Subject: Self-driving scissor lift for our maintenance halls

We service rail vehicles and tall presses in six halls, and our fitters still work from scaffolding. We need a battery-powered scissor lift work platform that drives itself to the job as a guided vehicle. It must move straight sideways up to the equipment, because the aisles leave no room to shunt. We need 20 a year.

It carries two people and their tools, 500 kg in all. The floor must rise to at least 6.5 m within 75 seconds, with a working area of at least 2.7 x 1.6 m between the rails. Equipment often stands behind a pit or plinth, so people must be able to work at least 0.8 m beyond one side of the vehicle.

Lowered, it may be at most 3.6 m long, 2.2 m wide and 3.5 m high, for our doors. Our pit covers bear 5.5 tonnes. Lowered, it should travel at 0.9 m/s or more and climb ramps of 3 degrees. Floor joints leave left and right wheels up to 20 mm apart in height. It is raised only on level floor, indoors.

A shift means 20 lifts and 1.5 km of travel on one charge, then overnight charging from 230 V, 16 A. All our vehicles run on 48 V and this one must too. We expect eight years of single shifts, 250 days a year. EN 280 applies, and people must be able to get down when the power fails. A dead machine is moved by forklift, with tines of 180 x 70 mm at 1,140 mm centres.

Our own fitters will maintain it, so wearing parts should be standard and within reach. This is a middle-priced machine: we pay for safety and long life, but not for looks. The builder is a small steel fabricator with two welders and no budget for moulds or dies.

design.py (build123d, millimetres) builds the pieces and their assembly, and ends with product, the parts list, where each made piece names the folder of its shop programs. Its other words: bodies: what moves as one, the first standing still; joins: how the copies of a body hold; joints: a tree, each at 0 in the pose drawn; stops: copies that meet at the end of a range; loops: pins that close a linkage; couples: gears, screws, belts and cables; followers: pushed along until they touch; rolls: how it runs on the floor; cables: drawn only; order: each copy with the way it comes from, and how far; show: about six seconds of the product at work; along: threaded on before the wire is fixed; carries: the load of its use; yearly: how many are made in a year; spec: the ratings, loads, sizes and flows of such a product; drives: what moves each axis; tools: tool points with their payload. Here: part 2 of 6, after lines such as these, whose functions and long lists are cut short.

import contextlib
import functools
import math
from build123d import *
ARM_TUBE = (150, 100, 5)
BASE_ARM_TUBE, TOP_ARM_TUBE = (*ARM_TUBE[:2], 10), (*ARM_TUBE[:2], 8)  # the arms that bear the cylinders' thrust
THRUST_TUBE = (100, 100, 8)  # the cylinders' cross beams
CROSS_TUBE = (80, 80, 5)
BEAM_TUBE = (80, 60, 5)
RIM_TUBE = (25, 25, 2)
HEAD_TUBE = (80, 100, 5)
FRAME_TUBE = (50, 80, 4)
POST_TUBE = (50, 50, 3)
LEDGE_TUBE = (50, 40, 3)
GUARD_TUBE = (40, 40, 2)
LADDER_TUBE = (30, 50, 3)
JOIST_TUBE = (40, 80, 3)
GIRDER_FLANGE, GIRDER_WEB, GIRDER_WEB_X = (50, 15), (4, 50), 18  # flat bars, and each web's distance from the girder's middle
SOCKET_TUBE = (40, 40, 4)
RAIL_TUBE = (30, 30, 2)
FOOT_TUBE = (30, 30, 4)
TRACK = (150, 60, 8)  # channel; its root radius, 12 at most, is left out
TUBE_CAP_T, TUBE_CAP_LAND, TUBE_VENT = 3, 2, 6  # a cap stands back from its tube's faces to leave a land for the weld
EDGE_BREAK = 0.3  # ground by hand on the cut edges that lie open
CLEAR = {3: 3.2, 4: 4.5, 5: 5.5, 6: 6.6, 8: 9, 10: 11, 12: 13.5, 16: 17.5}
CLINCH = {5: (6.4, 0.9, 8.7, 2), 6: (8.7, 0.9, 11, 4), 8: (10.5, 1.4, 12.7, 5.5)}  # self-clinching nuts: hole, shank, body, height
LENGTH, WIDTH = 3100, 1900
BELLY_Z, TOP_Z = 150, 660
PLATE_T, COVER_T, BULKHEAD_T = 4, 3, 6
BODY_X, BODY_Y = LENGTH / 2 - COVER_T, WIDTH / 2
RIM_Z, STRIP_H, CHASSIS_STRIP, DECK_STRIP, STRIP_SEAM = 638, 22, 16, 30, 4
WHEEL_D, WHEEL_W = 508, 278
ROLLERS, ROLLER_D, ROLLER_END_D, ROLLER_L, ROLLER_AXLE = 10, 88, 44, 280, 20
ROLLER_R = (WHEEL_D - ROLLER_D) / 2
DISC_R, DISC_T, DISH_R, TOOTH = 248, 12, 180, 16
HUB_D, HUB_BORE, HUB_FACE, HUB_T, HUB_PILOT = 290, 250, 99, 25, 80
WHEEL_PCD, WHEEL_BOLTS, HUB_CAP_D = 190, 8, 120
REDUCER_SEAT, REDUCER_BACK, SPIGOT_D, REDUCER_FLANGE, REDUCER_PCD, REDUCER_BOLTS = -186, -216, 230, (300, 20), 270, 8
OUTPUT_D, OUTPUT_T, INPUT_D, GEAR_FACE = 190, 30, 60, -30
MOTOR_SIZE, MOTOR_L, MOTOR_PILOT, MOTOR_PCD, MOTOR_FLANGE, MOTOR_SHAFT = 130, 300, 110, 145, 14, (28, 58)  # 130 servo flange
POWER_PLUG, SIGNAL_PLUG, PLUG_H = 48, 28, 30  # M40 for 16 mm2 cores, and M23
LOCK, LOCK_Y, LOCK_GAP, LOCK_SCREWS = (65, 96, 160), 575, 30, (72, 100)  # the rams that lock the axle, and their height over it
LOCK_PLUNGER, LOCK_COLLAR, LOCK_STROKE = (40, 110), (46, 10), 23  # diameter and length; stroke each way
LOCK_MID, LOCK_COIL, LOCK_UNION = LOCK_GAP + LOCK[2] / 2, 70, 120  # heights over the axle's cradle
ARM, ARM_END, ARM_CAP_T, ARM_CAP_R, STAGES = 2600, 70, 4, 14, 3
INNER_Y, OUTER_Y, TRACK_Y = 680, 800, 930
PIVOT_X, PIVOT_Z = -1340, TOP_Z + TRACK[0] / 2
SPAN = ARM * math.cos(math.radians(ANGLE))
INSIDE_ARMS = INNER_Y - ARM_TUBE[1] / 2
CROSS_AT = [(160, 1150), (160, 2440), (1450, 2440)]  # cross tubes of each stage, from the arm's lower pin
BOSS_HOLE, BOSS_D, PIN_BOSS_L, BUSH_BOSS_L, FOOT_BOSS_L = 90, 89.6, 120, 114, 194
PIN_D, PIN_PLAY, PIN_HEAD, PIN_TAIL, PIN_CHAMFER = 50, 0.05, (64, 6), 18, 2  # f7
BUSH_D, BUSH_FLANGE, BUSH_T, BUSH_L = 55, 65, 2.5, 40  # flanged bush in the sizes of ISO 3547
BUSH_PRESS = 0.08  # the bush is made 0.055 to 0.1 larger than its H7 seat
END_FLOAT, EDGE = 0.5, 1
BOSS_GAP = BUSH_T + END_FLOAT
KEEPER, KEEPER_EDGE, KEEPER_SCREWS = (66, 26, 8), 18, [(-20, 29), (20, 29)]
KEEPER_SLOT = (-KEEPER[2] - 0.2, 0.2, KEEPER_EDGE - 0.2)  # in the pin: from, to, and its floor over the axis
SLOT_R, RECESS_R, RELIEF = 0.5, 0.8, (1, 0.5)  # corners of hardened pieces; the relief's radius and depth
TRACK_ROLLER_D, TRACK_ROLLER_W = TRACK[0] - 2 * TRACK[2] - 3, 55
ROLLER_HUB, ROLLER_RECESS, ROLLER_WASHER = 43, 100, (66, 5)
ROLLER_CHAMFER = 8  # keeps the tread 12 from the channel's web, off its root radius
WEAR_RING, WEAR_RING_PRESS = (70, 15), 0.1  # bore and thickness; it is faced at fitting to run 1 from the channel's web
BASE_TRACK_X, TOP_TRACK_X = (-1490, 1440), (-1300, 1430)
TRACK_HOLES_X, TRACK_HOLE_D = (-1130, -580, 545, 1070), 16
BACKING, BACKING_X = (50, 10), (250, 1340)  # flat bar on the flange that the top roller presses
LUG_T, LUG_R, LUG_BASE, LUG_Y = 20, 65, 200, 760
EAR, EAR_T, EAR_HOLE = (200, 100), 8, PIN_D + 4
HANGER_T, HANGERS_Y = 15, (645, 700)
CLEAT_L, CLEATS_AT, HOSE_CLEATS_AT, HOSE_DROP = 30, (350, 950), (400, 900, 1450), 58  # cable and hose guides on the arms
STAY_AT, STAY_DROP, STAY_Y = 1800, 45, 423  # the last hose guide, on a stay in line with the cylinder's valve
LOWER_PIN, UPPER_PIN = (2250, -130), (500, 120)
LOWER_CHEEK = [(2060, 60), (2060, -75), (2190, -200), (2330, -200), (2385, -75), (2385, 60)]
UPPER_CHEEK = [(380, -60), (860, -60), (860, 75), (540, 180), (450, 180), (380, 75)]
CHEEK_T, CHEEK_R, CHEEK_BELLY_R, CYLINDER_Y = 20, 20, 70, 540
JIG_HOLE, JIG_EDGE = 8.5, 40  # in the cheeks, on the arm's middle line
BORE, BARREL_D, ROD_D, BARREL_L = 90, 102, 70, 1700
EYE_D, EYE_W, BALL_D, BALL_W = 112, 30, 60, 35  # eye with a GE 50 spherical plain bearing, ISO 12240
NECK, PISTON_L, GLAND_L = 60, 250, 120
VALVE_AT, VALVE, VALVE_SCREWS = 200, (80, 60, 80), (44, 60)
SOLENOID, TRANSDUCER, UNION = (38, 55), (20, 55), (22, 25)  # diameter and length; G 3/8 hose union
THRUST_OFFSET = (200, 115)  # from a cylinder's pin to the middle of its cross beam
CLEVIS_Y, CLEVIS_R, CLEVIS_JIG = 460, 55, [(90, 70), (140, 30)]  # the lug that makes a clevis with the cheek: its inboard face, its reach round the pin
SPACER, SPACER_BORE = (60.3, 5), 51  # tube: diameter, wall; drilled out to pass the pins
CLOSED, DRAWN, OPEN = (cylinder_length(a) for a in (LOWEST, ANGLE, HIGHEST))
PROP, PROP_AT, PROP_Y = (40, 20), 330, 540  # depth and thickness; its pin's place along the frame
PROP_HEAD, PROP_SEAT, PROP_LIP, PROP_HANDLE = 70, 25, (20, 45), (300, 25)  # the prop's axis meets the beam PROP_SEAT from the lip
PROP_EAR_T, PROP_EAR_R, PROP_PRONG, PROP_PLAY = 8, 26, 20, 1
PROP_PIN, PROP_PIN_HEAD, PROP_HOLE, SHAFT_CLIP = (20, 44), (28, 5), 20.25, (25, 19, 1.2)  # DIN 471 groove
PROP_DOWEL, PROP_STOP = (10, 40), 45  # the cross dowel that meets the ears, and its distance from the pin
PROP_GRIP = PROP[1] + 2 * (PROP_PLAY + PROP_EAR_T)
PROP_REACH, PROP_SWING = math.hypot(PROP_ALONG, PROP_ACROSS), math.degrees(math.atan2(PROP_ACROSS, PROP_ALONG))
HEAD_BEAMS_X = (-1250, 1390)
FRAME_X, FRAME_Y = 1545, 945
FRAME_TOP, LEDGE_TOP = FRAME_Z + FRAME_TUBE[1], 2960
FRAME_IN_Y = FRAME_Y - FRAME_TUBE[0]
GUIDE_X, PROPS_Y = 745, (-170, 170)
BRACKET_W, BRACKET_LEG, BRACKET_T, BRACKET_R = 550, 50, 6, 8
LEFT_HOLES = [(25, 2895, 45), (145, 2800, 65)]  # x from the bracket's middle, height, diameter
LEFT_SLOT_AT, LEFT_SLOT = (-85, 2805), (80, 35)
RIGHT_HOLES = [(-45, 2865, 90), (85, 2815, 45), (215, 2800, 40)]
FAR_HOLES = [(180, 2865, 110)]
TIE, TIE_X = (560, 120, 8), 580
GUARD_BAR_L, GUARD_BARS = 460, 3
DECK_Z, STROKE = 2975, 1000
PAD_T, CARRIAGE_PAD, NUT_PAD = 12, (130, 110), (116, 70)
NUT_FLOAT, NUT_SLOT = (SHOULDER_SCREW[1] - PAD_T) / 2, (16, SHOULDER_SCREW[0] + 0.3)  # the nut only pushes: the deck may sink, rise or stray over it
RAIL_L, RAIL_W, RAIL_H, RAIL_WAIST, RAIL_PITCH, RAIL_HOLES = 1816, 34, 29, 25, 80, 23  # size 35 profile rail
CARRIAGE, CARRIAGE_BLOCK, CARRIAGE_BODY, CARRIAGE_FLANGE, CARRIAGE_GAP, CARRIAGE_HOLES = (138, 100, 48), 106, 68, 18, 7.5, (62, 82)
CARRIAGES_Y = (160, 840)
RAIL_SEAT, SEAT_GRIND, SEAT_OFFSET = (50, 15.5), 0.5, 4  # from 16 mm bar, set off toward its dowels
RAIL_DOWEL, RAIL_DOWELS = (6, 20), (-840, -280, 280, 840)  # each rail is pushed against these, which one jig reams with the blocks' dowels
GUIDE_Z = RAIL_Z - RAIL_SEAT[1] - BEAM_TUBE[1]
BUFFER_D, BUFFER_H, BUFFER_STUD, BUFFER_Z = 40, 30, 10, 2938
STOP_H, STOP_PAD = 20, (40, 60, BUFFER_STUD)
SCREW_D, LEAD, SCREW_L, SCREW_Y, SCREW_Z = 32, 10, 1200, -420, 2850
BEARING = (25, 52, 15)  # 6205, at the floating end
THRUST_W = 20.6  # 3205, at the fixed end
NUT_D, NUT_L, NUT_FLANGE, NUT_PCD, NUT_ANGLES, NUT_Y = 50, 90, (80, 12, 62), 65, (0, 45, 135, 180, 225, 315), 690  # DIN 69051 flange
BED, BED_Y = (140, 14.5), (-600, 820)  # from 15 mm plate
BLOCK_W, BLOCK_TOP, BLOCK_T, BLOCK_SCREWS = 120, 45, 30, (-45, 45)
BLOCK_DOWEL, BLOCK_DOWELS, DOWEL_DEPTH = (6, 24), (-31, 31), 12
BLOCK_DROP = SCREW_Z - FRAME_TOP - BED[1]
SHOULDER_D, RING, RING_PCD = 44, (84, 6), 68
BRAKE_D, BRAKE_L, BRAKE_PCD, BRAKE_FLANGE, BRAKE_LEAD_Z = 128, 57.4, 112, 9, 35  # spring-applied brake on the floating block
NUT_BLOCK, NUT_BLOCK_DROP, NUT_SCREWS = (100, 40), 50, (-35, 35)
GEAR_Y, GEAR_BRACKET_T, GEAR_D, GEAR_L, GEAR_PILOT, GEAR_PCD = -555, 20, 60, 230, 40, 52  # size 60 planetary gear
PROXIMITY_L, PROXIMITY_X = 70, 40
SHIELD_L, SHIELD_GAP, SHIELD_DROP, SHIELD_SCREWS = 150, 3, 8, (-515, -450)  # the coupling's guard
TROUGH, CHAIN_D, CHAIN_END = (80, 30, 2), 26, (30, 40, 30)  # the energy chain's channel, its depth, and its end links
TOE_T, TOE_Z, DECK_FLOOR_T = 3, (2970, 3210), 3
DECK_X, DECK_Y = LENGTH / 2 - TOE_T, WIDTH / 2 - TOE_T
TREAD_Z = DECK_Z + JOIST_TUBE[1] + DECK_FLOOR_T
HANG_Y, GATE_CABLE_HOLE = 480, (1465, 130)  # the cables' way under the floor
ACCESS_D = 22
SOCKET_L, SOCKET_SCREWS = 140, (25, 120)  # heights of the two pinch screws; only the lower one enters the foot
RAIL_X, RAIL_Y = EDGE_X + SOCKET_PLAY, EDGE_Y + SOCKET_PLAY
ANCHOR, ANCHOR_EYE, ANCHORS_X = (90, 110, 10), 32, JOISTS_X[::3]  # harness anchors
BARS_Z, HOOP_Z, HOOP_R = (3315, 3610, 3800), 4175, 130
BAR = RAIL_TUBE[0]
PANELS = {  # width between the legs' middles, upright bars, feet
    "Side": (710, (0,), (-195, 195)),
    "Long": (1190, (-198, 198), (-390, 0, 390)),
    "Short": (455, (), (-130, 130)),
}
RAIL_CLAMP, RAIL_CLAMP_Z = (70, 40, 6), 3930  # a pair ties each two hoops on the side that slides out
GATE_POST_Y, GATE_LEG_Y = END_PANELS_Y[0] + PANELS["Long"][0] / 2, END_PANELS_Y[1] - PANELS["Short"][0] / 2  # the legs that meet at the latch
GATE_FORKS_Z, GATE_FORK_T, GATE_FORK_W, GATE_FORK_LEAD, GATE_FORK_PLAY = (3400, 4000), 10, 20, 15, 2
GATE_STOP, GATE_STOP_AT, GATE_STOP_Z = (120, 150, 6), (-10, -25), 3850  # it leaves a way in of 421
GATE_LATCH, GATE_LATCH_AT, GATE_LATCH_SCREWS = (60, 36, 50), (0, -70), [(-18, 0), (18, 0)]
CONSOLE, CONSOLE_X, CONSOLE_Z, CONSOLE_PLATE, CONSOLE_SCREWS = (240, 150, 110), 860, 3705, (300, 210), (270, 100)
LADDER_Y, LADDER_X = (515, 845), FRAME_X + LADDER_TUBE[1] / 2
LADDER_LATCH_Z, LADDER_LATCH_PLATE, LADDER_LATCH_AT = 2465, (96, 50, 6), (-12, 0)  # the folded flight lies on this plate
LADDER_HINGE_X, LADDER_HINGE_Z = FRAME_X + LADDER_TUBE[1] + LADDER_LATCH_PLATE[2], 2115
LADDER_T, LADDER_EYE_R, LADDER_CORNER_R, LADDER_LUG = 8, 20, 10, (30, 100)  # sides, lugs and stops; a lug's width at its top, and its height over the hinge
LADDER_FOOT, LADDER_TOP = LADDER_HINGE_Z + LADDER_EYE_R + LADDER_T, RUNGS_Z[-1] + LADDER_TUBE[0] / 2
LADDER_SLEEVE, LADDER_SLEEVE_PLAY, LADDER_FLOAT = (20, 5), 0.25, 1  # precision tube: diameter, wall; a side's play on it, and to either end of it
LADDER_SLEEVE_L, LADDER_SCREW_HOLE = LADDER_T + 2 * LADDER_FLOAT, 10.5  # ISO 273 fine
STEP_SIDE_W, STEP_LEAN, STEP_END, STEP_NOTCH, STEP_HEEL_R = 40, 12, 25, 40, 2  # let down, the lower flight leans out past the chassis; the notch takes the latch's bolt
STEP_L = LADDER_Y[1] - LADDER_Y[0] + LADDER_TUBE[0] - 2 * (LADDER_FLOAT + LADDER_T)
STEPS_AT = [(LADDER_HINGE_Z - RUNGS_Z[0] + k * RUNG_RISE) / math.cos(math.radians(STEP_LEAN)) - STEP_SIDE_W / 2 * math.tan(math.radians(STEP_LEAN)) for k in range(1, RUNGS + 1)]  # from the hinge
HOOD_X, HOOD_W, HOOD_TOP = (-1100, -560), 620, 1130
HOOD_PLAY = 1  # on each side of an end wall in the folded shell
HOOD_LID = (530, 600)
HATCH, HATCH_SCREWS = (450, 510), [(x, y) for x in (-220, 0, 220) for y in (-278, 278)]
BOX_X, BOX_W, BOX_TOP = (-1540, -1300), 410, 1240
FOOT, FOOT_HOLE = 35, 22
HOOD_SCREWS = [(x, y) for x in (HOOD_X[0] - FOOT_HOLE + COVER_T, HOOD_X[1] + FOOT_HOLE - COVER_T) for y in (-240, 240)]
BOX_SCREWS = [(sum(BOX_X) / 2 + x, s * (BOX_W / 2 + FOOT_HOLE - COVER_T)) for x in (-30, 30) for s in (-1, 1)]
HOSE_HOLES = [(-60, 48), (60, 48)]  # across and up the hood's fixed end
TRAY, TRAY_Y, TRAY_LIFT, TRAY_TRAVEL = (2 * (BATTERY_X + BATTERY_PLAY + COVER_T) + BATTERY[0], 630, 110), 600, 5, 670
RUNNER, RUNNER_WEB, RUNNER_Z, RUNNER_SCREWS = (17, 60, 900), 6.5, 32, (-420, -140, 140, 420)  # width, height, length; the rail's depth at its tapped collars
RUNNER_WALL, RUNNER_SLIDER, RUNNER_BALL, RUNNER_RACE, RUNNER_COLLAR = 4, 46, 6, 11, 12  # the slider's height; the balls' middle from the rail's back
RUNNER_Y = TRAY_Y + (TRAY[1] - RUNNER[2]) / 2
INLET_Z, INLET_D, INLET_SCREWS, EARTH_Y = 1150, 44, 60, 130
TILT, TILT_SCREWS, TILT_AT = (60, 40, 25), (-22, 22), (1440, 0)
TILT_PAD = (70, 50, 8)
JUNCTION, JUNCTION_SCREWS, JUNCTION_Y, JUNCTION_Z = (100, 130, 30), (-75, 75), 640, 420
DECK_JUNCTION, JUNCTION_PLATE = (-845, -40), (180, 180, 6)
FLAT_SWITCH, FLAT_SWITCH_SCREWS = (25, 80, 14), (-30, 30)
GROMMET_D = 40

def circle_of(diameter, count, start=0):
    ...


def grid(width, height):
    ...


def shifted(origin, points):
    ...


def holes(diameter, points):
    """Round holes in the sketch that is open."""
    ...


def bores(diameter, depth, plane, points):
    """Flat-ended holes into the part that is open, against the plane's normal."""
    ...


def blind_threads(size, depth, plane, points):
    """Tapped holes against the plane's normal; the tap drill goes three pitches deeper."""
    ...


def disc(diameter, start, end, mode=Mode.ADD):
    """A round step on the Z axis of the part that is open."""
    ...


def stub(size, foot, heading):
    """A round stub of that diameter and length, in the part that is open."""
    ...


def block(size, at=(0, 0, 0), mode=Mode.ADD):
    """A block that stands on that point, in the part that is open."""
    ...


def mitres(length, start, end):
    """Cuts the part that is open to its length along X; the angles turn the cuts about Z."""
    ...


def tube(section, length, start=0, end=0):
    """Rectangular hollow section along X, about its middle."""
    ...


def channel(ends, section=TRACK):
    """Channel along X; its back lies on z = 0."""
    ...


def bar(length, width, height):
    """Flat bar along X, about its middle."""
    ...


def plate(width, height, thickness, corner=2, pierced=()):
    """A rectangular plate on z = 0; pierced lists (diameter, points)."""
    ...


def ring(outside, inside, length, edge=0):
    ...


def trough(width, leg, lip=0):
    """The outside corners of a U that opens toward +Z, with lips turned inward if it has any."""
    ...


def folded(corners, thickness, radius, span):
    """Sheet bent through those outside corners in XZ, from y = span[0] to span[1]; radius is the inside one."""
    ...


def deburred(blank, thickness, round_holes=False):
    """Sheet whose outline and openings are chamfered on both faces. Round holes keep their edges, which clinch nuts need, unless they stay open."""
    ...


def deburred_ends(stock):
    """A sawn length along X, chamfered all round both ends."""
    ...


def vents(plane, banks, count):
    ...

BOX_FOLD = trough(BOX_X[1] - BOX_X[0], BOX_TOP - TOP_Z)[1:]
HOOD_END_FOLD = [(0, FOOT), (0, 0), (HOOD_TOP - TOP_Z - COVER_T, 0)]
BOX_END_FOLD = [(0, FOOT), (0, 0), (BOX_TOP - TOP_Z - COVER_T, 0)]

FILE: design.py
def make_hood_lid():
    """Over the filler, the filter and the valves."""
    return deburred(plate(*HOOD_LID, COVER_T, 10, [(CLEAR[6], HATCH_SCREWS)]), COVER_T)


def shell_end(fold, width, screws):
    """An end wall with its foot at x = 0; the upper corners clear the shell's bends."""
    with BuildPart() as end:
        add(folded(fold, COVER_T, COVER_T, (-width / 2, width / 2)))
        chamfer(end.edges().filter_by(Axis.Z).group_by(Axis.X)[-1], COVER_T)
        bores(CLEAR[8], COVER_T, Plane.YZ.offset(COVER_T), [(y, FOOT_HOLE) for y in screws])
    return end.part


def make_hood_end():
    with BuildPart() as end:
        add(shell_end(HOOD_END_FOLD, HOOD_W - 2 * (COVER_T + HOOD_PLAY), sorted({y for _, y in HOOD_SCREWS})))
        bores(GROMMET_D, COVER_T, Plane.XY.offset(COVER_T), [(z, y) for y, z in HOSE_HOLES])
        vents(Plane((0, 0, 0), x_dir=(0, 1, 0), z_dir=(0, 0, 1)), [(0, -220)], 6)
    return deburred(end.part, COVER_T)


def make_charger_shell():
    with BuildPart() as shell:
        add(folded(BOX_FOLD, COVER_T, COVER_T, (-BOX_W / 2, BOX_W / 2)))
        back = Plane.YZ.offset((BOX_X[1] - BOX_X[0]) / 2)
        bores(INLET_D, COVER_T, back, [(0, BOX_TOP - INLET_Z)])
        bores(CLINCH[5][0], COVER_T, back, [(s * INLET_SCREWS / 2, BOX_TOP - INLET_Z) for s in (-1, 1)])
        bores(6, COVER_T, back, [(EARTH_Y, BOX_TOP - INLET_Z)])
        vents(back, shifted((0, 350), grid(140, 270)), 6)
    return deburred(shell.part, COVER_T)


def make_charger_front():
    return deburred(plate(BOX_W, BOX_TOP - TOP_Z - COVER_T, COVER_T), COVER_T)


def make_charger_end():
    return deburred(shell_end(BOX_END_FOLD, BOX_X[1] - BOX_X[0] - 2 * COVER_T, sorted({x - sum(BOX_X) / 2 for x, _ in BOX_SCREWS})), COVER_T)


def make_sensor_pad():
    return plate(*TILT_PAD, 2, [(5, [(x, 0) for x in TILT_SCREWS])])


# ======== Scissors


def scissor_arm(section):
    with BuildPart() as arm:
        add(tube(section, ARM + 2 * (ARM_END - ARM_CAP_T)))
        with GridLocations(ARM / 2, 0, 3, 1):
            Hole(BOSS_HOLE / 2)
    return arm.part


def make_arm():
    return scissor_arm(ARM_TUBE)


def make_base_arm():
    return scissor_arm(BASE_ARM_TUBE)


def make_top_arm():
    return scissor_arm(TOP_ARM_TUBE)


def make_arm_cap():
    return plate(ARM_TUBE[0] - 4, ARM_TUBE[1] - 4, ARM_CAP_T, ARM_CAP_R, [(6, [(0, 0)])])


def make_cross_tube():
    return tube(CROSS_TUBE, 2 * INSIDE_ARMS)


def make_pin_boss():
    with BuildPart() as boss:
        add(ring(BOSS_D, PIN_D, PIN_BOSS_L, EDGE))
        blind_threads(8, 16, Plane((0, 0, 0), x_dir=(-1, 0, 0), z_dir=(0, 0, -1)), KEEPER_SCREWS)
    return boss.part


def make_bush_boss():
    return ring(BOSS_D, BUSH_D, BUSH_BOSS_L, EDGE)


def make_foot_boss():
    return ring(BOSS_D, BUSH_D, FOOT_BOSS_L, EDGE)


def pin(length, headed=False, tapped=False):
    """The keeper's slot lies just under z = 0, where the pin leaves its boss."""
    with BuildPart() as shank:
        disc(PIN_D - PIN_PLAY, -PIN_TAIL, length)
        if headed:
            disc(PIN_HEAD[0], length, length + PIN_HEAD[1])
        ends = shank.edges().filter_by(GeomType.CIRCLE).sort_by(Axis.Z)
        chamfer([ends[0], ends[-1]], PIN_CHAMFER)
        if headed:
            radius, depth = RELIEF
            with BuildSketch(Plane.XZ):
                with Locations(((PIN_D - PIN_PLAY) / 2 - depth, length - radius)):
                    SlotOverall(2 * PIN_D, 2 * radius, align=(Align.MIN, Align.CENTER))
            revolve(axis=Axis.Z, mode=Mode.SUBTRACT)
        if tapped:
            blind_threads(8, 18, Plane.XY.offset(length), [(0, 0)])
        start, end, floor = KEEPER_SLOT
        with BuildSketch(Plane.YZ):
            with Locations((floor, (start + end) / 2)):
                RectangleRounded(PIN_D, end - start, SLOT_R, align=(Align.MIN, Align.CENTER))
        extrude(amount=PIN_D, both=True, mode=Mode.SUBTRACT)
    return shank.part


PIVOT_GRIP, FOOT_GRIP = (PIN_BOSS_L + 2 * BOSS_GAP + boss for boss in (BUSH_BOSS_L, FOOT_BOSS_L))
ROLLER_GRIP, TOP_ROLLER_GRIP = (bosses * PIN_BOSS_L + BOSS_GAP + ROLLER_HUB + END_FLOAT for bosses in (1, 2))


def make_pivot_pin():
    return pin(PIVOT_GRIP, headed=True)


def make_foot_pin():
    return pin(FOOT_GRIP, headed=True)


def make_roller_pin():
    return pin(ROLLER_GRIP, tapped=True)


def make_top_roller_pin():
    return pin(TOP_ROLLER_GRIP, tapped=True)


def make_keeper():
    width, height, thickness = KEEPER
    with BuildPart() as keeper:
        with BuildSketch():
            with Locations((0, KEEPER_EDGE + height / 2)):
                RectangleRounded(width, height, 4)
            holes(CLEAR[8], KEEPER_SCREWS)
        extrude(amount=thickness)
    return keeper.part


def make_track_roller():
    with BuildPart() as roller:
        add(ring(TRACK_ROLLER_D, BUSH_D, TRACK_ROLLER_W))
        chamfer(roller.edges().group_by(Axis.Z)[0], EDGE)
        chamfer(roller.edges().group_by(Axis.Z)[-1].sort_by(SortBy.LENGTH)[-1], ROLLER_CHAMFER)
        disc(ROLLER_RECESS, ROLLER_HUB, TRACK_ROLLER_W, Mode.SUBTRACT)
        fillet(roller.edges().filter_by_position(Axis.Z, ROLLER_HUB - 0.1, ROLLER_HUB + 0.1).sort_by(SortBy.LENGTH)[-1], RECESS_R)
    return roller.part


def make_wear_ring():
    """Stands proud of the roller's face, and is its side stop on the channel's web."""
    return ring(ROLLER_RECESS + WEAR_RING_PRESS, *WEAR_RING, EDGE)


def make_roller_washer():
    return ring(ROLLER_WASHER[0], CLEAR[8], ROLLER_WASHER[1])


def spacer(length):
    return ring(SPACER[0], SPACER_BORE, length)


def make_roller_spacer():
    return spacer(PIN_BOSS_L)


def cheek(outline, eye, belly=CHEEK_R):
    """Built about the cylinder pin's bore."""
    with BuildPart() as lug:
        with BuildSketch() as shape:
            Polygon(*shifted((-eye[0], -eye[1]), outline), align=None)
            corners = shape.vertices().sort_by(Axis.Y)
            fillet(corners[:2], belly)
            fillet([shape.vertices().sort_by_distance(corner)[0] for corner in corners[2:]], CHEEK_R)
            holes(PIN_D, [(0, 0)])
            holes(JIG_HOLE, [(min(outline)[0] + JIG_EDGE - eye[0], -eye[1]), (max(outline)[0] - JIG_EDGE - eye[0], -eye[1])])
        extrude(amount=CHEEK_T)
    return lug.part


def make_lower_cheek():
    return deburred(cheek(LOWER_CHEEK, LOWER_PIN, CHEEK_BELLY_R), CHEEK_T)


def make_upper_cheek():
    return deburred(cheek(UPPER_CHEEK, UPPER_PIN), CHEEK_T)


def make_cylinder_beam():
    return tube(THRUST_TUBE, 2 * INSIDE_ARMS)


def make_cylinder_lug():
    """Built about the cylinder pin's bore; its notch takes two faces of the cylinder beam."""
    side, _, wall = THRUST_TUBE
    x, y = (offset - side / 2 for offset in THRUST_OFFSET)
    seam, toe = side - 2 * wall, 15
    with BuildPart() as lug:
        with BuildSketch() as shape:
            Polygon((-CLEVIS_R, -CLEVIS_R), (CLEVIS_R, -CLEVIS_R), (x + seam, y - toe), (x + seam, y), (x, y), (x, y + seam), (x - toe, y + seam), (-CLEVIS_R, CLEVIS_R - toe), align=None)
            fillet(shape.vertices().sort_by(Axis.X)[:3], 50)
            holes(PIN_D, [(0, 0)])
            holes(8, KEEPER_SCREWS)
            holes(JIG_HOLE, CLEVIS_JIG)
        extrude(amount=CHEEK_T)
    return deburred(lug.part, CHEEK_T)


CLEVIS_GRIP = INSIDE_ARMS - CLEVIS_Y + PIN_CHAMFER
LONG_SPACER_L = INSIDE_ARMS - CHEEK_T - CYLINDER_Y - BALL_W / 2 - END_FLOAT
SHORT_SPACER_L = CYLINDER_Y - CLEVIS_Y - CHEEK_T - BALL_W / 2 - END_FLOAT


def make_cylinder_pin():
    return pin(CLEVIS_GRIP)


def make_long_spacer():
    return spacer(LONG_SPACER_L)


def make_short_spacer():
    return spacer(SHORT_SPACER_L)


STAY_L = INSIDE_ARMS - STAY_Y - GUARD_TUBE[0] / 2


def make_hose_stay():
    return tube(RIM_TUBE, STAY_L)


def make_cable_guide():
    return tube(GUARD_TUBE, CLEAT_L)


def make_service_prop():
    """Built about its pin. The handle lies under the cross tube, and is pressed down from the machine's end to raise it."""
    (depth, thickness), (tail, grip), under = PROP, PROP_HANDLE, CROSS_TUBE[1] / 2
    with BuildSketch() as head:
        with Locations((-PROP_SEAT - PROP_LIP[0], PROP_LIP[1])):
            RectangleRounded(PROP_HEAD, PROP_HEAD, 5, align=(Align.MIN, Align.MAX))
    with BuildSketch() as beam:
        with Locations((-PROP_SEAT, 0)):
            RectangleRounded(*THRUST_TUBE[:2], THRUST_TUBE[2], align=Align.MIN)
    with BuildPart() as prop:
        with BuildSketch() as outline:
            Circle(depth / 2)
            Rectangle(PROP_REACH, depth, align=(Align.MIN, Align.CENTER))
            Polygon((-depth / 2, 0), (-depth / 2 - under, -under), (-tail, -under), (-tail, -under - grip), (depth / 2 - under - grip, -under - grip), (depth / 2, 0), align=None)
            fillet(outline.vertices().group_by(Axis.X)[0], 10)
            with Locations(Location((PROP_REACH, 0), -PROP_SWING)):
                add(head.sketch)
                add(beam.sketch, mode=Mode.SUBTRACT)
            holes(PROP_HOLE, [(0, 0)])
            holes(PROP_DOWEL[0], [(PROP_STOP, 0)])
        extrude(amount=thickness)
    return deburred(prop.part, thickness)


def make_prop_ear():
    """Built about the prop's pin. Its fork takes three faces of the cross tube, and the raised prop's dowel meets its front edge."""
    side, _, wall = CROSS_TUBE
    face, half = CROSS_AT[1][0] + side / 2 - PROP_AT, side / 2 + PROP_PRONG
    back, front = face - side + 2 * wall, PROP_STOP * math.cos(math.radians(PROP_SWING)) - PROP_DOWEL[0] / 2
    with BuildPart() as ear:
        with BuildSketch():
            Polygon((back, -half), (face + PROP_PRONG, -half), (0, -PROP_EAR_R), (front, 0), (front, half), (back, half), align=None)
            Circle(PROP_EAR_R)
            with Locations((face, 0)):
                Rectangle(side, side + END_FLOAT, align=(Align.MAX, Align.CENTER), mode=Mode.SUBTRACT)
            holes(PROP_HOLE, [(0, 0)])
        extrude(amount=PROP_EAR_T)
    return ear.part


# ======== Lower deck frame

BRACKET_FOLD = trough(BRACKET_W, BRACKET_LEG)
POST_L = LEDGE_TOP - LEDGE_TUBE[1] - FRAME_TOP
GUIDE_L = 2 * (FRAME_Y - BRACKET_T)
RAIL_SCREWS = [(k - (RAIL_HOLES - 1) / 2) * RAIL_PITCH for k in range(RAIL_HOLES)]
BLOCKS_Y = (SCREW_Y + BLOCK_T / 2 - THRUST_W, SCREW_Y + SCREW_L + END_FLOAT, GEAR_Y + GEAR_BRACKET_T / 2)  # middles of the fixed block, the floating block and the motor bracket


def make_top_track():
    with BuildPart() as track:
        add(deburred_ends(channel(TOP_TRACK_X)))
        bores(TRACK_HOLE_D, TRACK[2], Plane.XY.offset(TRACK[2]), [(x, 0) for x in (*TRACK_HOLES_X, PIVOT_X + SPAN)])  # the last, for the roller's screw
        chamfer(track.edges().filter_by(GeomType.CIRCLE), EDGE_BREAK)
    return track.part


def make_track_backing():
    return bar(BACKING_X[1] - BACKING_X[0], *BACKING)


def make_pivot_ear():
    with BuildPart() as ear:
        with BuildSketch():
            with Locations(((EAR[0] - EAR[1]) / 2, 0)):
                SlotOverall(*EAR)
            holes(EAR_HOLE, [(0, 0)])
        extrude(amount=EAR_T)
    return deburred(ear.part, EAR_T)


def make_hanger():
    face, under = HEAD_BEAMS_X[0] - HEAD_TUBE[0] / 2 - PIVOT_X, TRACK[0] / 2
    with BuildPart() as hanger:
        with BuildSketch() as outline:
            Polygon((-LUG_R, -LUG_R), (LUG_R, -LUG_R), (face + HEAD_TUBE[0] - 10, under), (face, under), (face, under + HEAD_TUBE[1] - 15), (-LUG_R, LUG_R), align=None)
            fillet(outline.vertices().group_by(Axis.Y)[0], 40)
            holes(BOSS_HOLE, [(0, 0)])
        extrude(amount=HANGER_T)
    return deburred(hanger.part, HANGER_T)


def make_head_beam():
    return tube(HEAD_TUBE, 2 * TRACK_Y)


def make_frame_side():
    return tube(FRAME_TUBE, 2 * FRAME_X)


def tube_cap(section):
    width, height, wall = section
    return plate(width - 2 * TUBE_CAP_LAND, height - 2 * TUBE_CAP_LAND, TUBE_CAP_T, 2 * wall - TUBE_CAP_LAND, [(TUBE_VENT, [(0, 0)])])


def make_head_beam_cap():
    return tube_cap(HEAD_TUBE)


def make_frame_cap():
    return tube_cap(FRAME_TUBE)


def make_frame_cross():
    return tube(FRAME_TUBE, 2 * FRAME_IN_Y)


def make_frame_post():
    return tube(POST_TUBE, POST_L)


def make_frame_ledge():
    return deburred_ends(tube(LEDGE_TUBE, 2 * FRAME_Y))


def make_tie_plate():
    with BuildPart() as tie:
        with BuildSketch() as outline:
            Rectangle(*TIE[:2], align=(Align.CENTER, Align.MAX))
            chamfer(outline.vertices().group_by(Axis.Y)[0], 30)
            holes(TRACK_HOLE_D, [(0, -TIE[1] / 2)])
        extrude(amount=TIE[2])
    return deburred(tie.part, TIE[2])

def bracket(openings):
    """End of a guide beam; y is the height above the floor."""
    with BuildPart() as end:
        add(folded(BRACKET_FOLD, BRACKET_T, BRACKET_R, (FRAME_TOP, LEDGE_TOP)))
        face = Plane.XY.offset(BRACKET_T)
        for x, z, diameter in openings:
            bores(diameter, BRACKET_T, face, [(-x, z)])
    return end.part


def make_left_bracket():
    with BuildPart() as end:
        add(bracket(LEFT_HOLES))
        with BuildSketch():
            with Locations((-LEFT_SLOT_AT[0], LEFT_SLOT_AT[1])):
                SlotOverall(*LEFT_SLOT, rotation=90)
        extrude(amount=BRACKET_T, mode=Mode.SUBTRACT)
    return deburred(end.part, BRACKET_T, round_holes=True)


def make_right_bracket():
    return deburred(bracket(RIGHT_HOLES), BRACKET_T, round_holes=True)


def make_far_bracket():
    return deburred(bracket(FAR_HOLES), BRACKET_T, round_holes=True)


STOP_PAD_Z = GUIDE_Z + BEAM_TUBE[1] + STOP_PAD[1] / 2


def make_stop_pad():
    return plate(*STOP_PAD, 0, [(8, [(0, BUFFER_Z - STOP_PAD_Z)])])


def make_guide_beam():
    return tube(BEAM_TUBE, GUIDE_L)


def make_guide_prop():
    return tube(POST_TUBE, GUIDE_Z - FRAME_TOP)


RAIL_STOPS = [(x, -(RAIL_W + RAIL_DOWEL[0]) / 2) for x in RAIL_DOWELS]


def make_rail_seat():
    """Built about the rail's middle line."""
    with BuildPart() as seat:
        with BuildSketch():
            with Locations((0, -SEAT_OFFSET)):
                Rectangle(RAIL_L, RAIL_SEAT[0])
            holes(8, [(x, 0) for x in RAIL_SCREWS])
            holes(RAIL_DOWEL[0], RAIL_STOPS)
        extrude(amount=RAIL_SEAT[1])
    return seat.part


def make_guard_bar():
    return deburred_ends(tube(GUARD_TUBE, GUARD_BAR_L))


def make_ladder_rail():
    return tube(LADDER_TUBE, LADDER_TOP - LADDER_FOOT)


def make_ladder_rung():
    return tube(LADDER_TUBE, LADDER_Y[1] - LADDER_Y[0] - LADDER_TUBE[0])


def make_ladder_stop():
    """Closes a rail's foot; the lower flight's heel bears up against it."""
    width, height, wall = LADDER_TUBE
    return plate(width - 2 * TUBE_CAP_LAND, height - 2 * TUBE_CAP_LAND, LADDER_T, 2 * wall - TUBE_CAP_LAND)


def make_ladder_lug():
    """Built about the hinge, with Y upward; its top lies on the rail's outer side."""
    (width, height), eye = LADDER_LUG, LADDER_EYE_R
    back = LADDER_X - width / 2 - LADDER_HINGE_X
    with BuildPart() as lug:
        with BuildSketch() as outline:
            Polygon((-eye, -eye), (eye, -eye), (eye, eye), (back + width, height), (back, height), (back, eye), align=None)
            fillet(outline.vertices(), LADDER_CORNER_R)
            holes(LADDER_SCREW_HOLE, [(0, 0)])
        extrude(amount=LADDER_T)
    return lug.part


def make_ladder_sleeve():
    return ring(LADDER_SLEEVE[0], LADDER_SCREW_HOLE, LADDER_SLEEVE_L)


def make_ladder_latch_plate():
    return plate(*LADDER_LATCH_PLATE, LADDER_CORNER_R, [(CLEAR[6], shifted(LADDER_LATCH_AT, GATE_LATCH_SCREWS))])


def make_step_side():
    """Built folded about the hinge, with Y upward. Its heel slopes so that it lies flat under the stop when the flight is let down."""
    lean, eye, width, length = math.radians(STEP_LEAN), LADDER_EYE_R, STEP_SIDE_W, STEPS_AT[-1] + STEP_END
    heel = [(-eye * math.sin(lean), -eye * math.cos(lean)), (width, -eye / math.cos(lean) - width * math.tan(lean))]
    with BuildPart() as side:
        with BuildSketch() as outline:
            Polygon(*heel, (width, length), (0, length), (0, 0), align=None)
            Circle(eye)
            fillet([outline.vertices().sort_by_distance((0, eye, 0))[0], *outline.vertices().group_by(Axis.Y)[-1]], LADDER_CORNER_R)
            fillet(outline.vertices().sort_by(Axis.Y)[0], STEP_HEEL_R)
            with Locations((BAR, LADDER_LATCH_Z - LADDER_HINGE_Z)):
                RectangleRounded(width, STEP_NOTCH, LADDER_T, align=(Align.MIN, Align.CENTER), mode=Mode.SUBTRACT)
            holes(LADDER_SLEEVE[0] + LADDER_SLEEVE_PLAY, [(0, 0)])
        extrude(amount=LADDER_T)
    return deburred(side.part, LADDER_T)


def make_step_rung():
    return tube(RAIL_TUBE, STEP_L)


def make_screw_bed():
    middle = (0, -sum(BED_Y) / 2)
    screws, dowels = ([(x, y) for x in across for y in BLOCKS_Y] for across in (BLOCK_SCREWS, BLOCK_DOWELS))
    switches = [(PROXIMITY_X, NUT_Y), (PROXIMITY_X, NUT_Y - STROKE)]
    with BuildPart() as bed:
        add(plate(BED[0], BED_Y[1] - BED_Y[0], BED[1], 5, [(CLEAR[10], shifted(middle, screws)), (BLOCK_DOWEL[0], shifted(middle, dowels)), (18, shifted(middle, switches))]))
        for way in (-1, 1):
            blind_threads(5, 12, Plane((way * BED[0] / 2, middle[1], BED[1] / 2), x_dir=(0, 1, 0), z_dir=(way, 0, 0)), [(y, 0) for y in SHIELD_SCREWS])
    return bed.part


SHIELD_TOP = SCREW_Z + BLOCK_TOP + SHIELD_GAP + COVER_T
SHIELD_FOLD = trough(BED[0] + 2 * COVER_T, SHIELD_TOP - FRAME_TOP + SHIELD_DROP)


def make_coupling_guard():
    with BuildPart() as guard:
        add(folded(SHIELD_FOLD, COVER_T, COVER_T, (GEAR_Y, GEAR_Y + SHIELD_L)))
        bores(CLEAR[5], 2 * BED[0], Plane.YZ.offset(BED[0]), [(y, SHIELD_TOP - FRAME_TOP - BED[1] / 2) for y in SHIELD_SCREWS])
    return guard.part


def make_junction_plate():
    return plate(*JUNCTION_PLATE, 8, [(5, [(JUNCTION[0] / 2 + 10 - JUNCTION_PLATE[0] / 2, y) for y in JUNCTION_SCREWS])])


def make_chain_trough():
    return channel((-FRAME_IN_Y, FRAME_IN_Y), TROUGH)


def pedestal(thickness):
    """Stands on the screw bed, on two dowels; the screw's axis is Z."""
    with BuildPart() as body:
        with Locations((0, (BLOCK_TOP - BLOCK_DROP) / 2, 0)):
            Box(BLOCK_W, BLOCK_TOP + BLOCK_DROP, thickness)
        blind_threads(10, 20, Plane.XZ.offset(BLOCK_DROP), [(x, 0) for x in BLOCK_SCREWS])
        bores(BLOCK_DOWEL[0], DOWEL_DEPTH, Plane.XZ.offset(BLOCK_DROP), [(x, 0) for x in BLOCK_DOWELS])
    return body.part


def bearing_block(depth, screw, screw_depth, points):
    with BuildPart() as housing:
        add(pedestal(BLOCK_T))
        Hole(SHOULDER_D / 2)
        disc(BEARING[1], BLOCK_T / 2 - depth, BLOCK_T / 2, Mode.SUBTRACT)
        chamfer(housing.faces().sort_by(Axis.Z)[-1].inner_wires().edges(), 0.5)
        blind_threads(screw, screw_depth, Plane.XY.offset(BLOCK_T / 2), points)
    return housing.part


FLOATING_SEAT = BEARING[2] + 2 * END_FLOAT
BRAKE_SCREWS = circle_of(BRAKE_PCD, 3, 30)


def make_fixed_block():
    return bearing_block(THRUST_W, 5, 12, circle_of(RING_PCD, 4, 45))


def make_floating_block():
    return bearing_block(FLOATING_SEAT, 6, 16, BRAKE_SCREWS)


def make_bearing_ring():
    with BuildPart() as cover:
        with BuildSketch():
            Circle(RING[0] / 2)
            holes(SHOULDER_D, [(0, 0)])
            holes(CLEAR[5], circle_of(RING_PCD, 4, 45))
        extrude(amount=RING[1])
    return cover.part


def make_motor_bracket():
    with BuildPart() as housing:
        add(pedestal(GEAR_BRACKET_T))
        Hole(GEAR_PILOT / 2)
        chamfer(housing.faces().sort_by(Axis.Z)[-1].inner_wires().edges(), 0.5)
        with Locations(*circle_of(GEAR_PCD, 4, 45)):
            Hole(CLEAR[5] / 2)
    return housing.part


NUT_HOLES = [(NUT_PCD / 2 * math.cos(math.radians(a)), NUT_PCD / 2 * math.sin(math.radians(a))) for a in NUT_ANGLES]
NUT_BLOCK_RISE = DECK_Z - PAD_T - NUT_FLOAT - SCREW_Z


def make_nut_block():
    with BuildPart() as housing:
        with Locations((0, (NUT_BLOCK_RISE - NUT_BLOCK_DROP) / 2, 0)):
            Box(NUT_BLOCK[0], NUT_BLOCK_RISE + NUT_BLOCK_DROP, NUT_BLOCK[1])
        Hole(NUT_D / 2)
        chamfer(housing.faces().sort_by(Axis.Z)[-1].inner_wires().edges(), 0.5)
        blind_threads(8, 18, Plane.XY.offset(NUT_BLOCK[1] / 2), NUT_HOLES)
        blind_threads(10, 20, Plane((0, NUT_BLOCK_RISE, 0), x_dir=(1, 0, 0), z_dir=(0, 1, 0)), [(x, 0) for x in NUT_SCREWS])
    return housing.part


# ======== Deck and rails

JOIST_L = 2 * (DECK_Y - JOIST_TUBE[0])
PAD_SCREWS = grid(*CARRIAGE_HOLES[::-1])
DECK_SCREWS = [p for x in (-GUIDE_X, GUIDE_X) for y in CARRIAGES_Y for p in shifted((x, y), PAD_SCREWS)]
ACCESS_HOLES = DECK_SCREWS + [(x, NUT_Y) for x in NUT_SCREWS]
DECK_CABLE_HOLE = (CONSOLE_X, RAIL_Y - BAR / 2 - PLATE_T - CONSOLE[2] / 2)


def make_deck_side():
    return tube(JOIST_TUBE, 2 * DECK_X)


def make_deck_joist():
    return tube(JOIST_TUBE, JOIST_L)


def make_girder_flange():
    return bar(JOIST_L, *GIRDER_FLANGE)


def make_girder_web():
    return bar(JOIST_L, *GIRDER_WEB)


def make_carriage_pad():
    return plate(*CARRIAGE_PAD, PAD_T, 6, [(CLEAR[10], PAD_SCREWS)])


def make_nut_pad():
    with BuildPart() as pad:
        with BuildSketch():
            RectangleRounded(*NUT_PAD, 6)
            with Locations(*[(x, 0) for x in NUT_SCREWS]):
                SlotOverall(*NUT_SLOT, mode=Mode.SUBTRACT)
        extrude(amount=PAD_T)
    return pad.part


def make_deck_floor():
    return plate(2 * DECK_X, 2 * DECK_Y, DECK_FLOOR_T, 0, [(ACCESS_D, ACCESS_HOLES), (GROMMET_D, [DECK_CABLE_HOLE, GATE_CABLE_HOLE])])


def make_side_toe_board():
    return deburred(plate(LENGTH, TOE_Z[1] - TOE_Z[0], TOE_T), TOE_T)


def make_end_toe_board():
    return deburred(plate(2 * DECK_Y, TOE_Z[1] - TOE_Z[0], TOE_T), TOE_T)


def cross_drilled(section, length, diameter, heights):
    """An upright with holes in one wall for the socket's screws."""
    with BuildPart() as upright:
        add(tube(section, length))
        bores(diameter, section[2], Plane.XY.offset(section[1] / 2), [(height - length / 2, 0) for height in heights])
    return upright.part


def make_rail_socket():
    return cross_drilled(SOCKET_TUBE, SOCKET_L, 8, SOCKET_SCREWS)


def make_harness_anchor():
    reach, height, thickness = ANCHOR
    with BuildPart() as anchor:
        with BuildSketch() as outline:
            Rectangle(reach, height, align=(Align.MIN, Align.MIN))
            fillet(outline.vertices().sort_by_distance((reach, height, 0))[0], ANCHOR_EYE)
            holes(ANCHOR_EYE, [(reach - ANCHOR_EYE, height - ANCHOR_EYE)])
        extrude(amount=thickness)
    return deburred(anchor.part, thickness, round_holes=True)


FOOT_L = BARS_Z[0] - BAR / 2 - TREAD_Z
HOOP_H = HOOP_Z - BARS_Z[2] + BAR / 2


def make_rail_foot():
    """Whole where it leaves the socket, and bends most; the screw in the hole at its end keeps it from lifting out."""
    return cross_drilled(FOOT_TUBE, FOOT_L, CLEAR[8], SOCKET_SCREWS[:1])


def hoop(width):
    with BuildPart() as bow:
        with BuildLine() as path:
            FilletPolyline((-width / 2, 0), (-width / 2, HOOP_H), (width / 2, HOOP_H), (width / 2, 0), radius=HOOP_R)
        with BuildSketch(Plane((-width / 2, 0, 0), x_dir=(1, 0, 0), z_dir=(0, 1, 0))):
            RectangleRounded(BAR, BAR, 2 * RAIL_TUBE[2])
            RectangleRounded(BAR - 2 * RAIL_TUBE[2], BAR - 2 * RAIL_TUBE[2], RAIL_TUBE[2], mode=Mode.SUBTRACT)
        sweep(path=path.wire())
    return bow.part


def make_side_hoop():
    return hoop(PANELS["Side"][0])


def make_long_hoop():
    return hoop(PANELS["Long"][0])


def make_short_hoop():
    return hoop(PANELS["Short"][0])


def make_side_bar():
    return tube(RAIL_TUBE, PANELS["Side"][0] - BAR)


def make_long_bar():
    return tube(RAIL_TUBE, PANELS["Long"][0] - BAR)


def make_short_bar():
    return tube(RAIL_TUBE, PANELS["Short"][0] - BAR)


def make_upper_upright():
    return tube(RAIL_TUBE, HOOP_Z - BARS_Z[2] - BAR)


def make_lower_upright():
    return tube(RAIL_TUBE, BARS_Z[1] - BARS_Z[0] - BAR)


def make_rail_stile():
    return deburred_ends(tube(RAIL_TUBE, BARS_Z[1] - BARS_Z[0] + BAR))


def make_rail_link():
    return tube(RAIL_TUBE, BARS_Z[2] - BARS_Z[1] - BAR)


def make_rail_stiffener():
    first, second = PANELS["Side"][2]
    return tube(RAIL_TUBE, second - first - BAR)


GATE_SWITCH_AT = 20  # 5 from the shut gate's leg


def make_gate_stop():
    with BuildPart() as stop:
        with BuildSketch():
            with Locations(GATE_STOP_AT):
                RectangleRounded(*GATE_STOP[:2], 8)
            holes(4, [(GATE_SWITCH_AT, y) for y in FLAT_SWITCH_SCREWS])
            holes(CLEAR[6], shifted(GATE_LATCH_AT, GATE_LATCH_SCREWS))
        extrude(amount=GATE_STOP[2])
    return deburred(stop.part, GATE_STOP[2])


def make_gate_fork():
    """Built about the gate's free leg, with Y inward. Its notch closes round the next panel's leg, so that the shut gate ties the two panels."""
    half, post = BAR / 2, GATE_POST_Y - GATE_LEG_Y
    notch, back, tip = half + GATE_FORK_PLAY, half + GATE_FORK_W, -half - GATE_FORK_LEAD
    side, mouth, seam = notch + GATE_FORK_W, notch + GATE_FORK_W / 2, half - 2 * RAIL_TUBE[2]
    with BuildPart() as fork:
        with BuildSketch() as outline:
            Polygon((post - side, back), (post - side, tip), (post + side, tip), (post + side, -seam), (-half, -seam), (-half, half), (seam, half), (seam, back), align=None)
            fillet(outline.vertices().group_by(Axis.Y)[-1], 12)
            fillet(outline.vertices().group_by(Axis.Y)[0], 6)
            with Locations((post, 0)):
                Polygon((-mouth, tip), (mouth, tip), (notch, -half), (notch, notch), (-notch, notch), (-notch, -half), align=None, mode=Mode.SUBTRACT)
        extrude(amount=GATE_FORK_T)
    return deburred(fork.part, GATE_FORK_T)


def make_rail_clamp():
    return plate(*RAIL_CLAMP, 8, [(CLEAR[6], [(0, 0)])])


def make_console_plate():
    return deburred(plate(*CONSOLE_PLATE, PLATE_T, 8, [(CLINCH[6][0], grid(*CONSOLE_SCREWS))]), PLATE_T)


# ======== Bought units


def mecanum_roller_places(hand):
    """hand: 1 for a left-hand wheel, -1 for a right-hand one. The first roller stands on the floor."""
    return [Rot(0, 0, 360 * k / ROLLERS) * Pos(0, -ROLLER_R, 0) * Rot(0, -45 * hand, 0) for k in range(ROLLERS)]


def mecanum_frame(hand):
    face, back = WHEEL_W / 2, WHEEL_W / 2 - DISC_T
    with BuildPart() as brackets:  # each roller's axle, held at both ends
        with Locations(*mecanum_roller_places(hand)):
            Cylinder(ROLLER_AXLE / 2, ROLLER_L + 40)
            with Locations((0, 0, ROLLER_L / 2 + 11), (0, 0, -ROLLER_L / 2 - 11)):
                Box(52, 32, 20)
        Cylinder(DISC_R, WHEEL_W, mode=Mode.INTERSECT)
    with BuildPart() as wheel:
        with BuildSketch(Plane.XZ):
            Polygon((HUB_PILOT / 2, HUB_FACE), (HUB_BORE / 2, HUB_FACE), (HUB_BORE / 2, -face), (DISC_R, -face), (DISC_R, -back), (HUB_D / 2, -back), (HUB_D / 2, HUB_FACE),
                    (DISH_R + 10, back), (DISC_R, back), (DISC_R, face), (DISH_R, face), (DISH_R - 15, HUB_FACE + HUB_T), (HUB_PILOT / 2, HUB_FACE + HUB_T), align=None)
        revolve(axis=Axis.Z)
        for way in (-1, 1):
            with BuildSketch(Plane.XY.offset(way * face)):
                with PolarLocations(DISC_R, ROLLERS, start_angle=-90 - way * hand * 10):
                    Polygon((2, -22), (2, 22), (-TOOTH, -14 * way * hand), align=None)
            extrude(amount=DISC_T, dir=(0, 0, -way), mode=Mode.SUBTRACT)
        add(brackets.part)
        bores(CLEAR[16], HUB_T, Plane.XY.offset(HUB_FACE + HUB_T), circle_of(WHEEL_PCD, WHEEL_BOLTS))
    return wheel.part


def make_left_hand_wheel():
    return mecanum_frame(1)


def make_right_hand_wheel():
    return mecanum_frame(-1)


def make_wheel_roller():
    half, end = ROLLER_L / 2, ROLLER_END_D / 2
    with BuildPart() as roller:
        with BuildSketch(Plane.XZ):
            with BuildLine():
                ThreePointArc((end, -half), (ROLLER_D / 2, 0), (end, half))
                Polyline((end, half), (ROLLER_AXLE / 2 + 0.05, half), (ROLLER_AXLE / 2 + 0.05, -half), (end, -half))
            make_face()
        revolve(axis=Axis.Z)
    return roller.part


def make_hub_cap():
    with BuildPart() as cap:
        disc(HUB_CAP_D, HUB_FACE + HUB_T, WHEEL_W / 2)
        fillet(cap.edges().sort_by(Axis.Z)[-1], 8)
        disc(HUB_PILOT, HUB_FACE + 13, HUB_FACE + HUB_T)
    return cap.part


def reducer_shaft(play):
    """The output in its two angular-contact bearings, or with play the room for it."""
    with BuildPart() as shaft:
        disc(OUTPUT_D + 2 * play, GEAR_FACE + 1 - 10 * play, HUB_FACE - OUTPUT_T)
        disc(OUTPUT_D + 20 + 2 * play, 10 - play, 30 + play)
    return shaft.part


def reducer_input(play):
    with BuildPart() as shaft:
        disc(INPUT_D + 2 * play, REDUCER_BACK + 10 - 100 * play, GEAR_FACE)
        disc(INPUT_D + 20 + 2 * play, -120 - play, -100 + play)
        disc(INPUT_D - 10 + 2 * play, GEAR_FACE, GEAR_FACE + 30 + play)  # where the eccentrics drive the output
    return shaft.part


def motor_shaft(play):
    """The shaft's end with its parallel key, DIN 6885 8 x 7."""
    diameter, length = MOTOR_SHAFT
    with BuildPart() as shaft:
        disc(diameter + play, REDUCER_BACK - MOTOR_FLANGE, REDUCER_BACK + length + 40 * play)
        block((8 + play, 7 + play, length - 15 + 40 * play + 8 * bool(play)), (0, diameter / 2 - 0.5, REDUCER_BACK + 12 - 8 * bool(play)))
    return shaft.part


def make_reducer_case():
    diameter, thickness = REDUCER_FLANGE
    with BuildPart() as case:
        disc(SPIGOT_D - 0.05, REDUCER_BACK, REDUCER_SEAT)
        chamfer(case.edges().sort_by(Axis.Z)[0], 2)
        disc(diameter, REDUCER_SEAT, REDUCER_SEAT + thickness)
        disc(SPIGOT_D + 6, REDUCER_SEAT + thickness, HUB_FACE - OUTPUT_T - 1)
        add([reducer_shaft(0.1), reducer_input(0.1)], mode=Mode.SUBTRACT)
        disc(MOTOR_PILOT, REDUCER_BACK, REDUCER_BACK + 6, Mode.SUBTRACT)
        bores(CLEAR[12], thickness, Plane.XY.offset(REDUCER_SEAT + thickness), circle_of(REDUCER_PCD, REDUCER_BOLTS, 22.5))
        bores(8, 20, Plane.XY.offset(REDUCER_BACK + 20), circle_of(MOTOR_PCD, 4, 45))
    return case.part


def make_reducer_output():
    with BuildPart() as output:
        disc(HUB_PILOT - 0.05, HUB_FACE, HUB_FACE + 10)
        chamfer(output.edges().sort_by(Axis.Z)[-1], 1)
        disc(SPIGOT_D, HUB_FACE - OUTPUT_T, HUB_FACE)
        add(reducer_shaft(0))
        add(reducer_input(0.1), mode=Mode.SUBTRACT)
        bores(16, OUTPUT_T - 1, Plane.XY.offset(HUB_FACE), circle_of(WHEEL_PCD, WHEEL_BOLTS))
    return output.part


def make_reducer_input():
    with BuildPart() as shaft:
        add(reducer_input(0))
        add(motor_shaft(0.04), mode=Mode.SUBTRACT)
    return shaft.part


def motor_rotor(play):
    with BuildPart() as rotor:
        disc(70 + 2 * play, REDUCER_BACK - 190 - play, REDUCER_BACK - 30 + play)
        disc(MOTOR_SHAFT[0] + 2 * play, REDUCER_BACK - 270 - play, REDUCER_BACK + 5)
        disc(90 + 2 * play, REDUCER_BACK - 225 - play, REDUCER_BACK - 219 + play)  # brake disc
    return rotor.part


MOTOR_PLUGS = (REDUCER_BACK - 170, REDUCER_BACK - 235)  # power and brake, encoder


def make_wheel_motor_case():
    with BuildPart() as case:
        with BuildSketch(Plane.XY.offset(REDUCER_BACK)) as stator:
            Rectangle(MOTOR_SIZE, MOTOR_SIZE)
            with Locations(*grid(MOTOR_SIZE, MOTOR_SIZE)):
                RectangleRounded(46, 46, 8, mode=Mode.SUBTRACT)
        extrude(amount=50 - MOTOR_L)
        with BuildSketch(Plane.XY.offset(REDUCER_BACK)):
            RectangleRounded(MOTOR_SIZE, MOTOR_SIZE, 10)
            holes(CLEAR[8], circle_of(MOTOR_PCD, 4, 45))
        extrude(amount=-MOTOR_FLANGE)
        disc(MOTOR_PILOT - 0.05, REDUCER_BACK, REDUCER_BACK + 5)
        disc(100, REDUCER_BACK - MOTOR_L, REDUCER_BACK - MOTOR_L + 50)  # encoder cap
        for z, diameter in zip(MOTOR_PLUGS, (POWER_PLUG, SIGNAL_PLUG)):
            stub((diameter, PLUG_H), (0, MOTOR_SIZE / 2, z), (0, 1, 0))
        add(motor_rotor(0.1), mode=Mode.SUBTRACT)
    return case.part


def make_wheel_motor_rotor():
    with BuildPart() as rotor:
        add([motor_rotor(0), motor_shaft(0)])
    return rotor.part


def make_pivot_bush():
    with BuildPart() as bush:
        disc(BUSH_D + BUSH_PRESS, BUSH_T - BUSH_L, 0)
        chamfer(bush.edges().sort_by(Axis.Z)[0], 0.6)
        disc(BUSH_FLANGE, 0, BUSH_T)
        Hole(PIN_D / 2)
    return bush.part


def cylinder_eye(z, way):
    """Its bore lies along Y; the bearing's ball is drawn as one with the eye."""
    block((ROD_D - 10, EYE_W, NECK), (0, 0, min(z, z + way * NECK)))
    with Locations(Location((0, 0, z), (90, 0, 0))):
        Cylinder(EYE_D / 2, EYE_W)
        Cylinder(BALL_D / 2, BALL_W)
        Cylinder(PIN_D / 2, BALL_W, mode=Mode.SUBTRACT)


PISTON_Z = BARREL_L - GLAND_L - PISTON_L - (OPEN - CLOSED)  # the piston's foot when closed
VALVE_Y, VALVE_FOOT, VALVE_TOP = BARREL_D / 2 + 5, VALVE_AT - VALVE[0] / 2, VALVE_AT + VALVE[0] / 2
PORT_Y, TRANSDUCER_Y = VALVE_Y + 55, VALVE_Y + 18
VALVE_PAD = Plane((0, VALVE_Y, VALVE_AT), x_dir=(1, 0, 0), z_dir=(0, 1, 0))


def make_cylinder_barrel():
    with BuildPart() as barrel:
        disc(BARREL_D, NECK, BARREL_L)
        chamfer(barrel.edges().filter_by(GeomType.CIRCLE), 3)
        disc(BARREL_D + 8, BARREL_L - GLAND_L / 2, BARREL_L - 10)
        block((VALVE[1], 20, VALVE[0]), (0, BARREL_D / 2 - 5, VALVE_AT - VALVE[0] / 2))  # port pad
        disc(BORE, PISTON_Z, BARREL_L - GLAND_L, Mode.SUBTRACT)
        disc(ROD_D + 0.1, BARREL_L - GLAND_L, BARREL_L, Mode.SUBTRACT)
        cylinder_eye(0, 1)
        bores(6, 12, VALVE_PAD, grid(*VALVE_SCREWS))
    return barrel.part


def make_cylinder_rod():
    with BuildPart() as rod:
        disc(BORE - 0.1, PISTON_Z, PISTON_Z + PISTON_L)  # piston and stop tube
        disc(ROD_D, PISTON_Z + PISTON_L, CLOSED - NECK + 2)
        cylinder_eye(CLOSED, -1)
    return rod.part


def make_holding_valve():
    length, width, depth = VALVE
    with BuildPart() as valve:
        block((width, depth, length), (0, VALVE_Y + depth / 2, VALVE_FOOT))
        stub(SOLENOID, (0, PORT_Y, VALVE_TOP), (0, 0, 1))
        stub(TRANSDUCER, (0, TRANSDUCER_Y, VALVE_TOP), (0, 0, 1))
        stub(UNION, (0, PORT_Y, VALVE_FOOT), (0, 0, -1))
        for z in (-15, 15):
            stub((22, 15), (0, VALVE_Y + depth, VALVE_AT + z), (0, 1, 0))  # flow limiter and port relief
        bores(CLEAR[6], depth, VALVE_PAD.offset(depth), grid(*VALVE_SCREWS))
    return valve.part


LOCK_BACK = Plane((LOCK[0] / 2, 0, LOCK_MID), x_dir=(0, 1, 0), z_dir=(1, 0, 0))


def make_lock_ram():
    (diameter, length), (collar, collar_l) = LOCK_PLUNGER, LOCK_COLLAR
    with BuildPart() as ram:
        block(LOCK, (0, 0, LOCK_GAP))
        stub(SOLENOID, (-LOCK[0] / 2, 0, LOCK_COIL), (-1, 0, 0))
        stub(UNION, (-LOCK[0] / 2, 0, LOCK_UNION), (-1, 0, 0))
        disc(diameter + 0.1, LOCK_GAP, length, Mode.SUBTRACT)
        disc(collar + 0.1, length - collar_l - LOCK_STROKE, length + LOCK_STROKE, Mode.SUBTRACT)
        bores(10, 18, LOCK_BACK, grid(*LOCK_SCREWS))
    return ram.part


def make_lock_plunger():
    (diameter, length), (collar, collar_l) = LOCK_PLUNGER, LOCK_COLLAR
    with BuildPart() as plunger:
        disc(diameter, 0, length)
        fillet(plunger.edges().sort_by(Axis.Z)[0], 6)
        disc(collar, length - collar_l, length)
    return plunger.part


def clip_groove(start):
    """DIN 471 groove of a 20 shaft, in the part that is open."""
    with Locations((0, 0, start)):
        add(ring(*SHAFT_CLIP[:2], SHAFT_CLIP[2] + 0.1), mode=Mode.SUBTRACT)


def make_prop_pin():
    diameter, length = PROP_PIN
    with BuildPart() as shank:
        disc(diameter, -length, 0)
        chamfer(shank.edges().sort_by(Axis.Z)[0], 1)
        disc(PROP_PIN_HEAD[0], 0, PROP_PIN_HEAD[1])
        clip_groove(-PROP_GRIP - END_FLOAT - SHAFT_CLIP[2] - 0.05)
    return shank.part


def dowel(diameter, length):
    with BuildPart() as shank:
        disc(diameter, 0, length)
        chamfer(shank.edges().filter_by(GeomType.CIRCLE), diameter / 10)
    return shank.part


def make_prop_dowel():
    return dowel(*PROP_DOWEL)


def make_rail_dowel():
    return dowel(*RAIL_DOWEL)


def make_block_dowel():
    return dowel(*BLOCK_DOWEL)


def strip(depth, length, start=-45):
    """A switching edge along X: flat where it is bonded, its outer edges broken."""
    half = STRIP_H / 2
    with BuildPart() as edge:
        with BuildSketch(Plane.YZ):
            Polygon((0, -half), (depth - 5, -half), (depth, 5 - half), (depth, half - 5), (depth - 5, half), (0, half), align=None)
        extrude(amount=length / 2 + 2 * depth, both=True)
        mitres(length, start, 45)
    return edge.part


def make_chassis_side_strip():
    return strip(CHASSIS_STRIP, 2 * (BODY_X + RIM_TUBE[0]))


def make_chassis_end_strip():
    return strip(CHASSIS_STRIP, WIDTH + 2 * RIM_TUBE[0])


def make_deck_side_strip():
    return strip(DECK_STRIP, (LENGTH - STRIP_SEAM) / 2, start=0)


def make_deck_end_strip():
    return strip(DECK_STRIP, WIDTH)


RUNNER_BACK = Plane((0, 0, 0), x_dir=(0, 0, 1), z_dir=(-1, 0, 0))
RUNNER_FACE = Plane((RUNNER[0], 0, TRAY_Y - RUNNER_Y), x_dir=(0, 0, 1), z_dir=(1, 0, 0))


def runner_balls(play):
    """The two rows of balls along Z, or with play their races."""
    _, height, length = RUNNER
    with BuildPart() as rows:
        with Locations((RUNNER_RACE, 0)), GridLocations(0, (height + RUNNER_SLIDER) / 2 - RUNNER_WALL, 1, 2):
            Cylinder(RUNNER_BALL / 2 + play, length)
    return rows.part
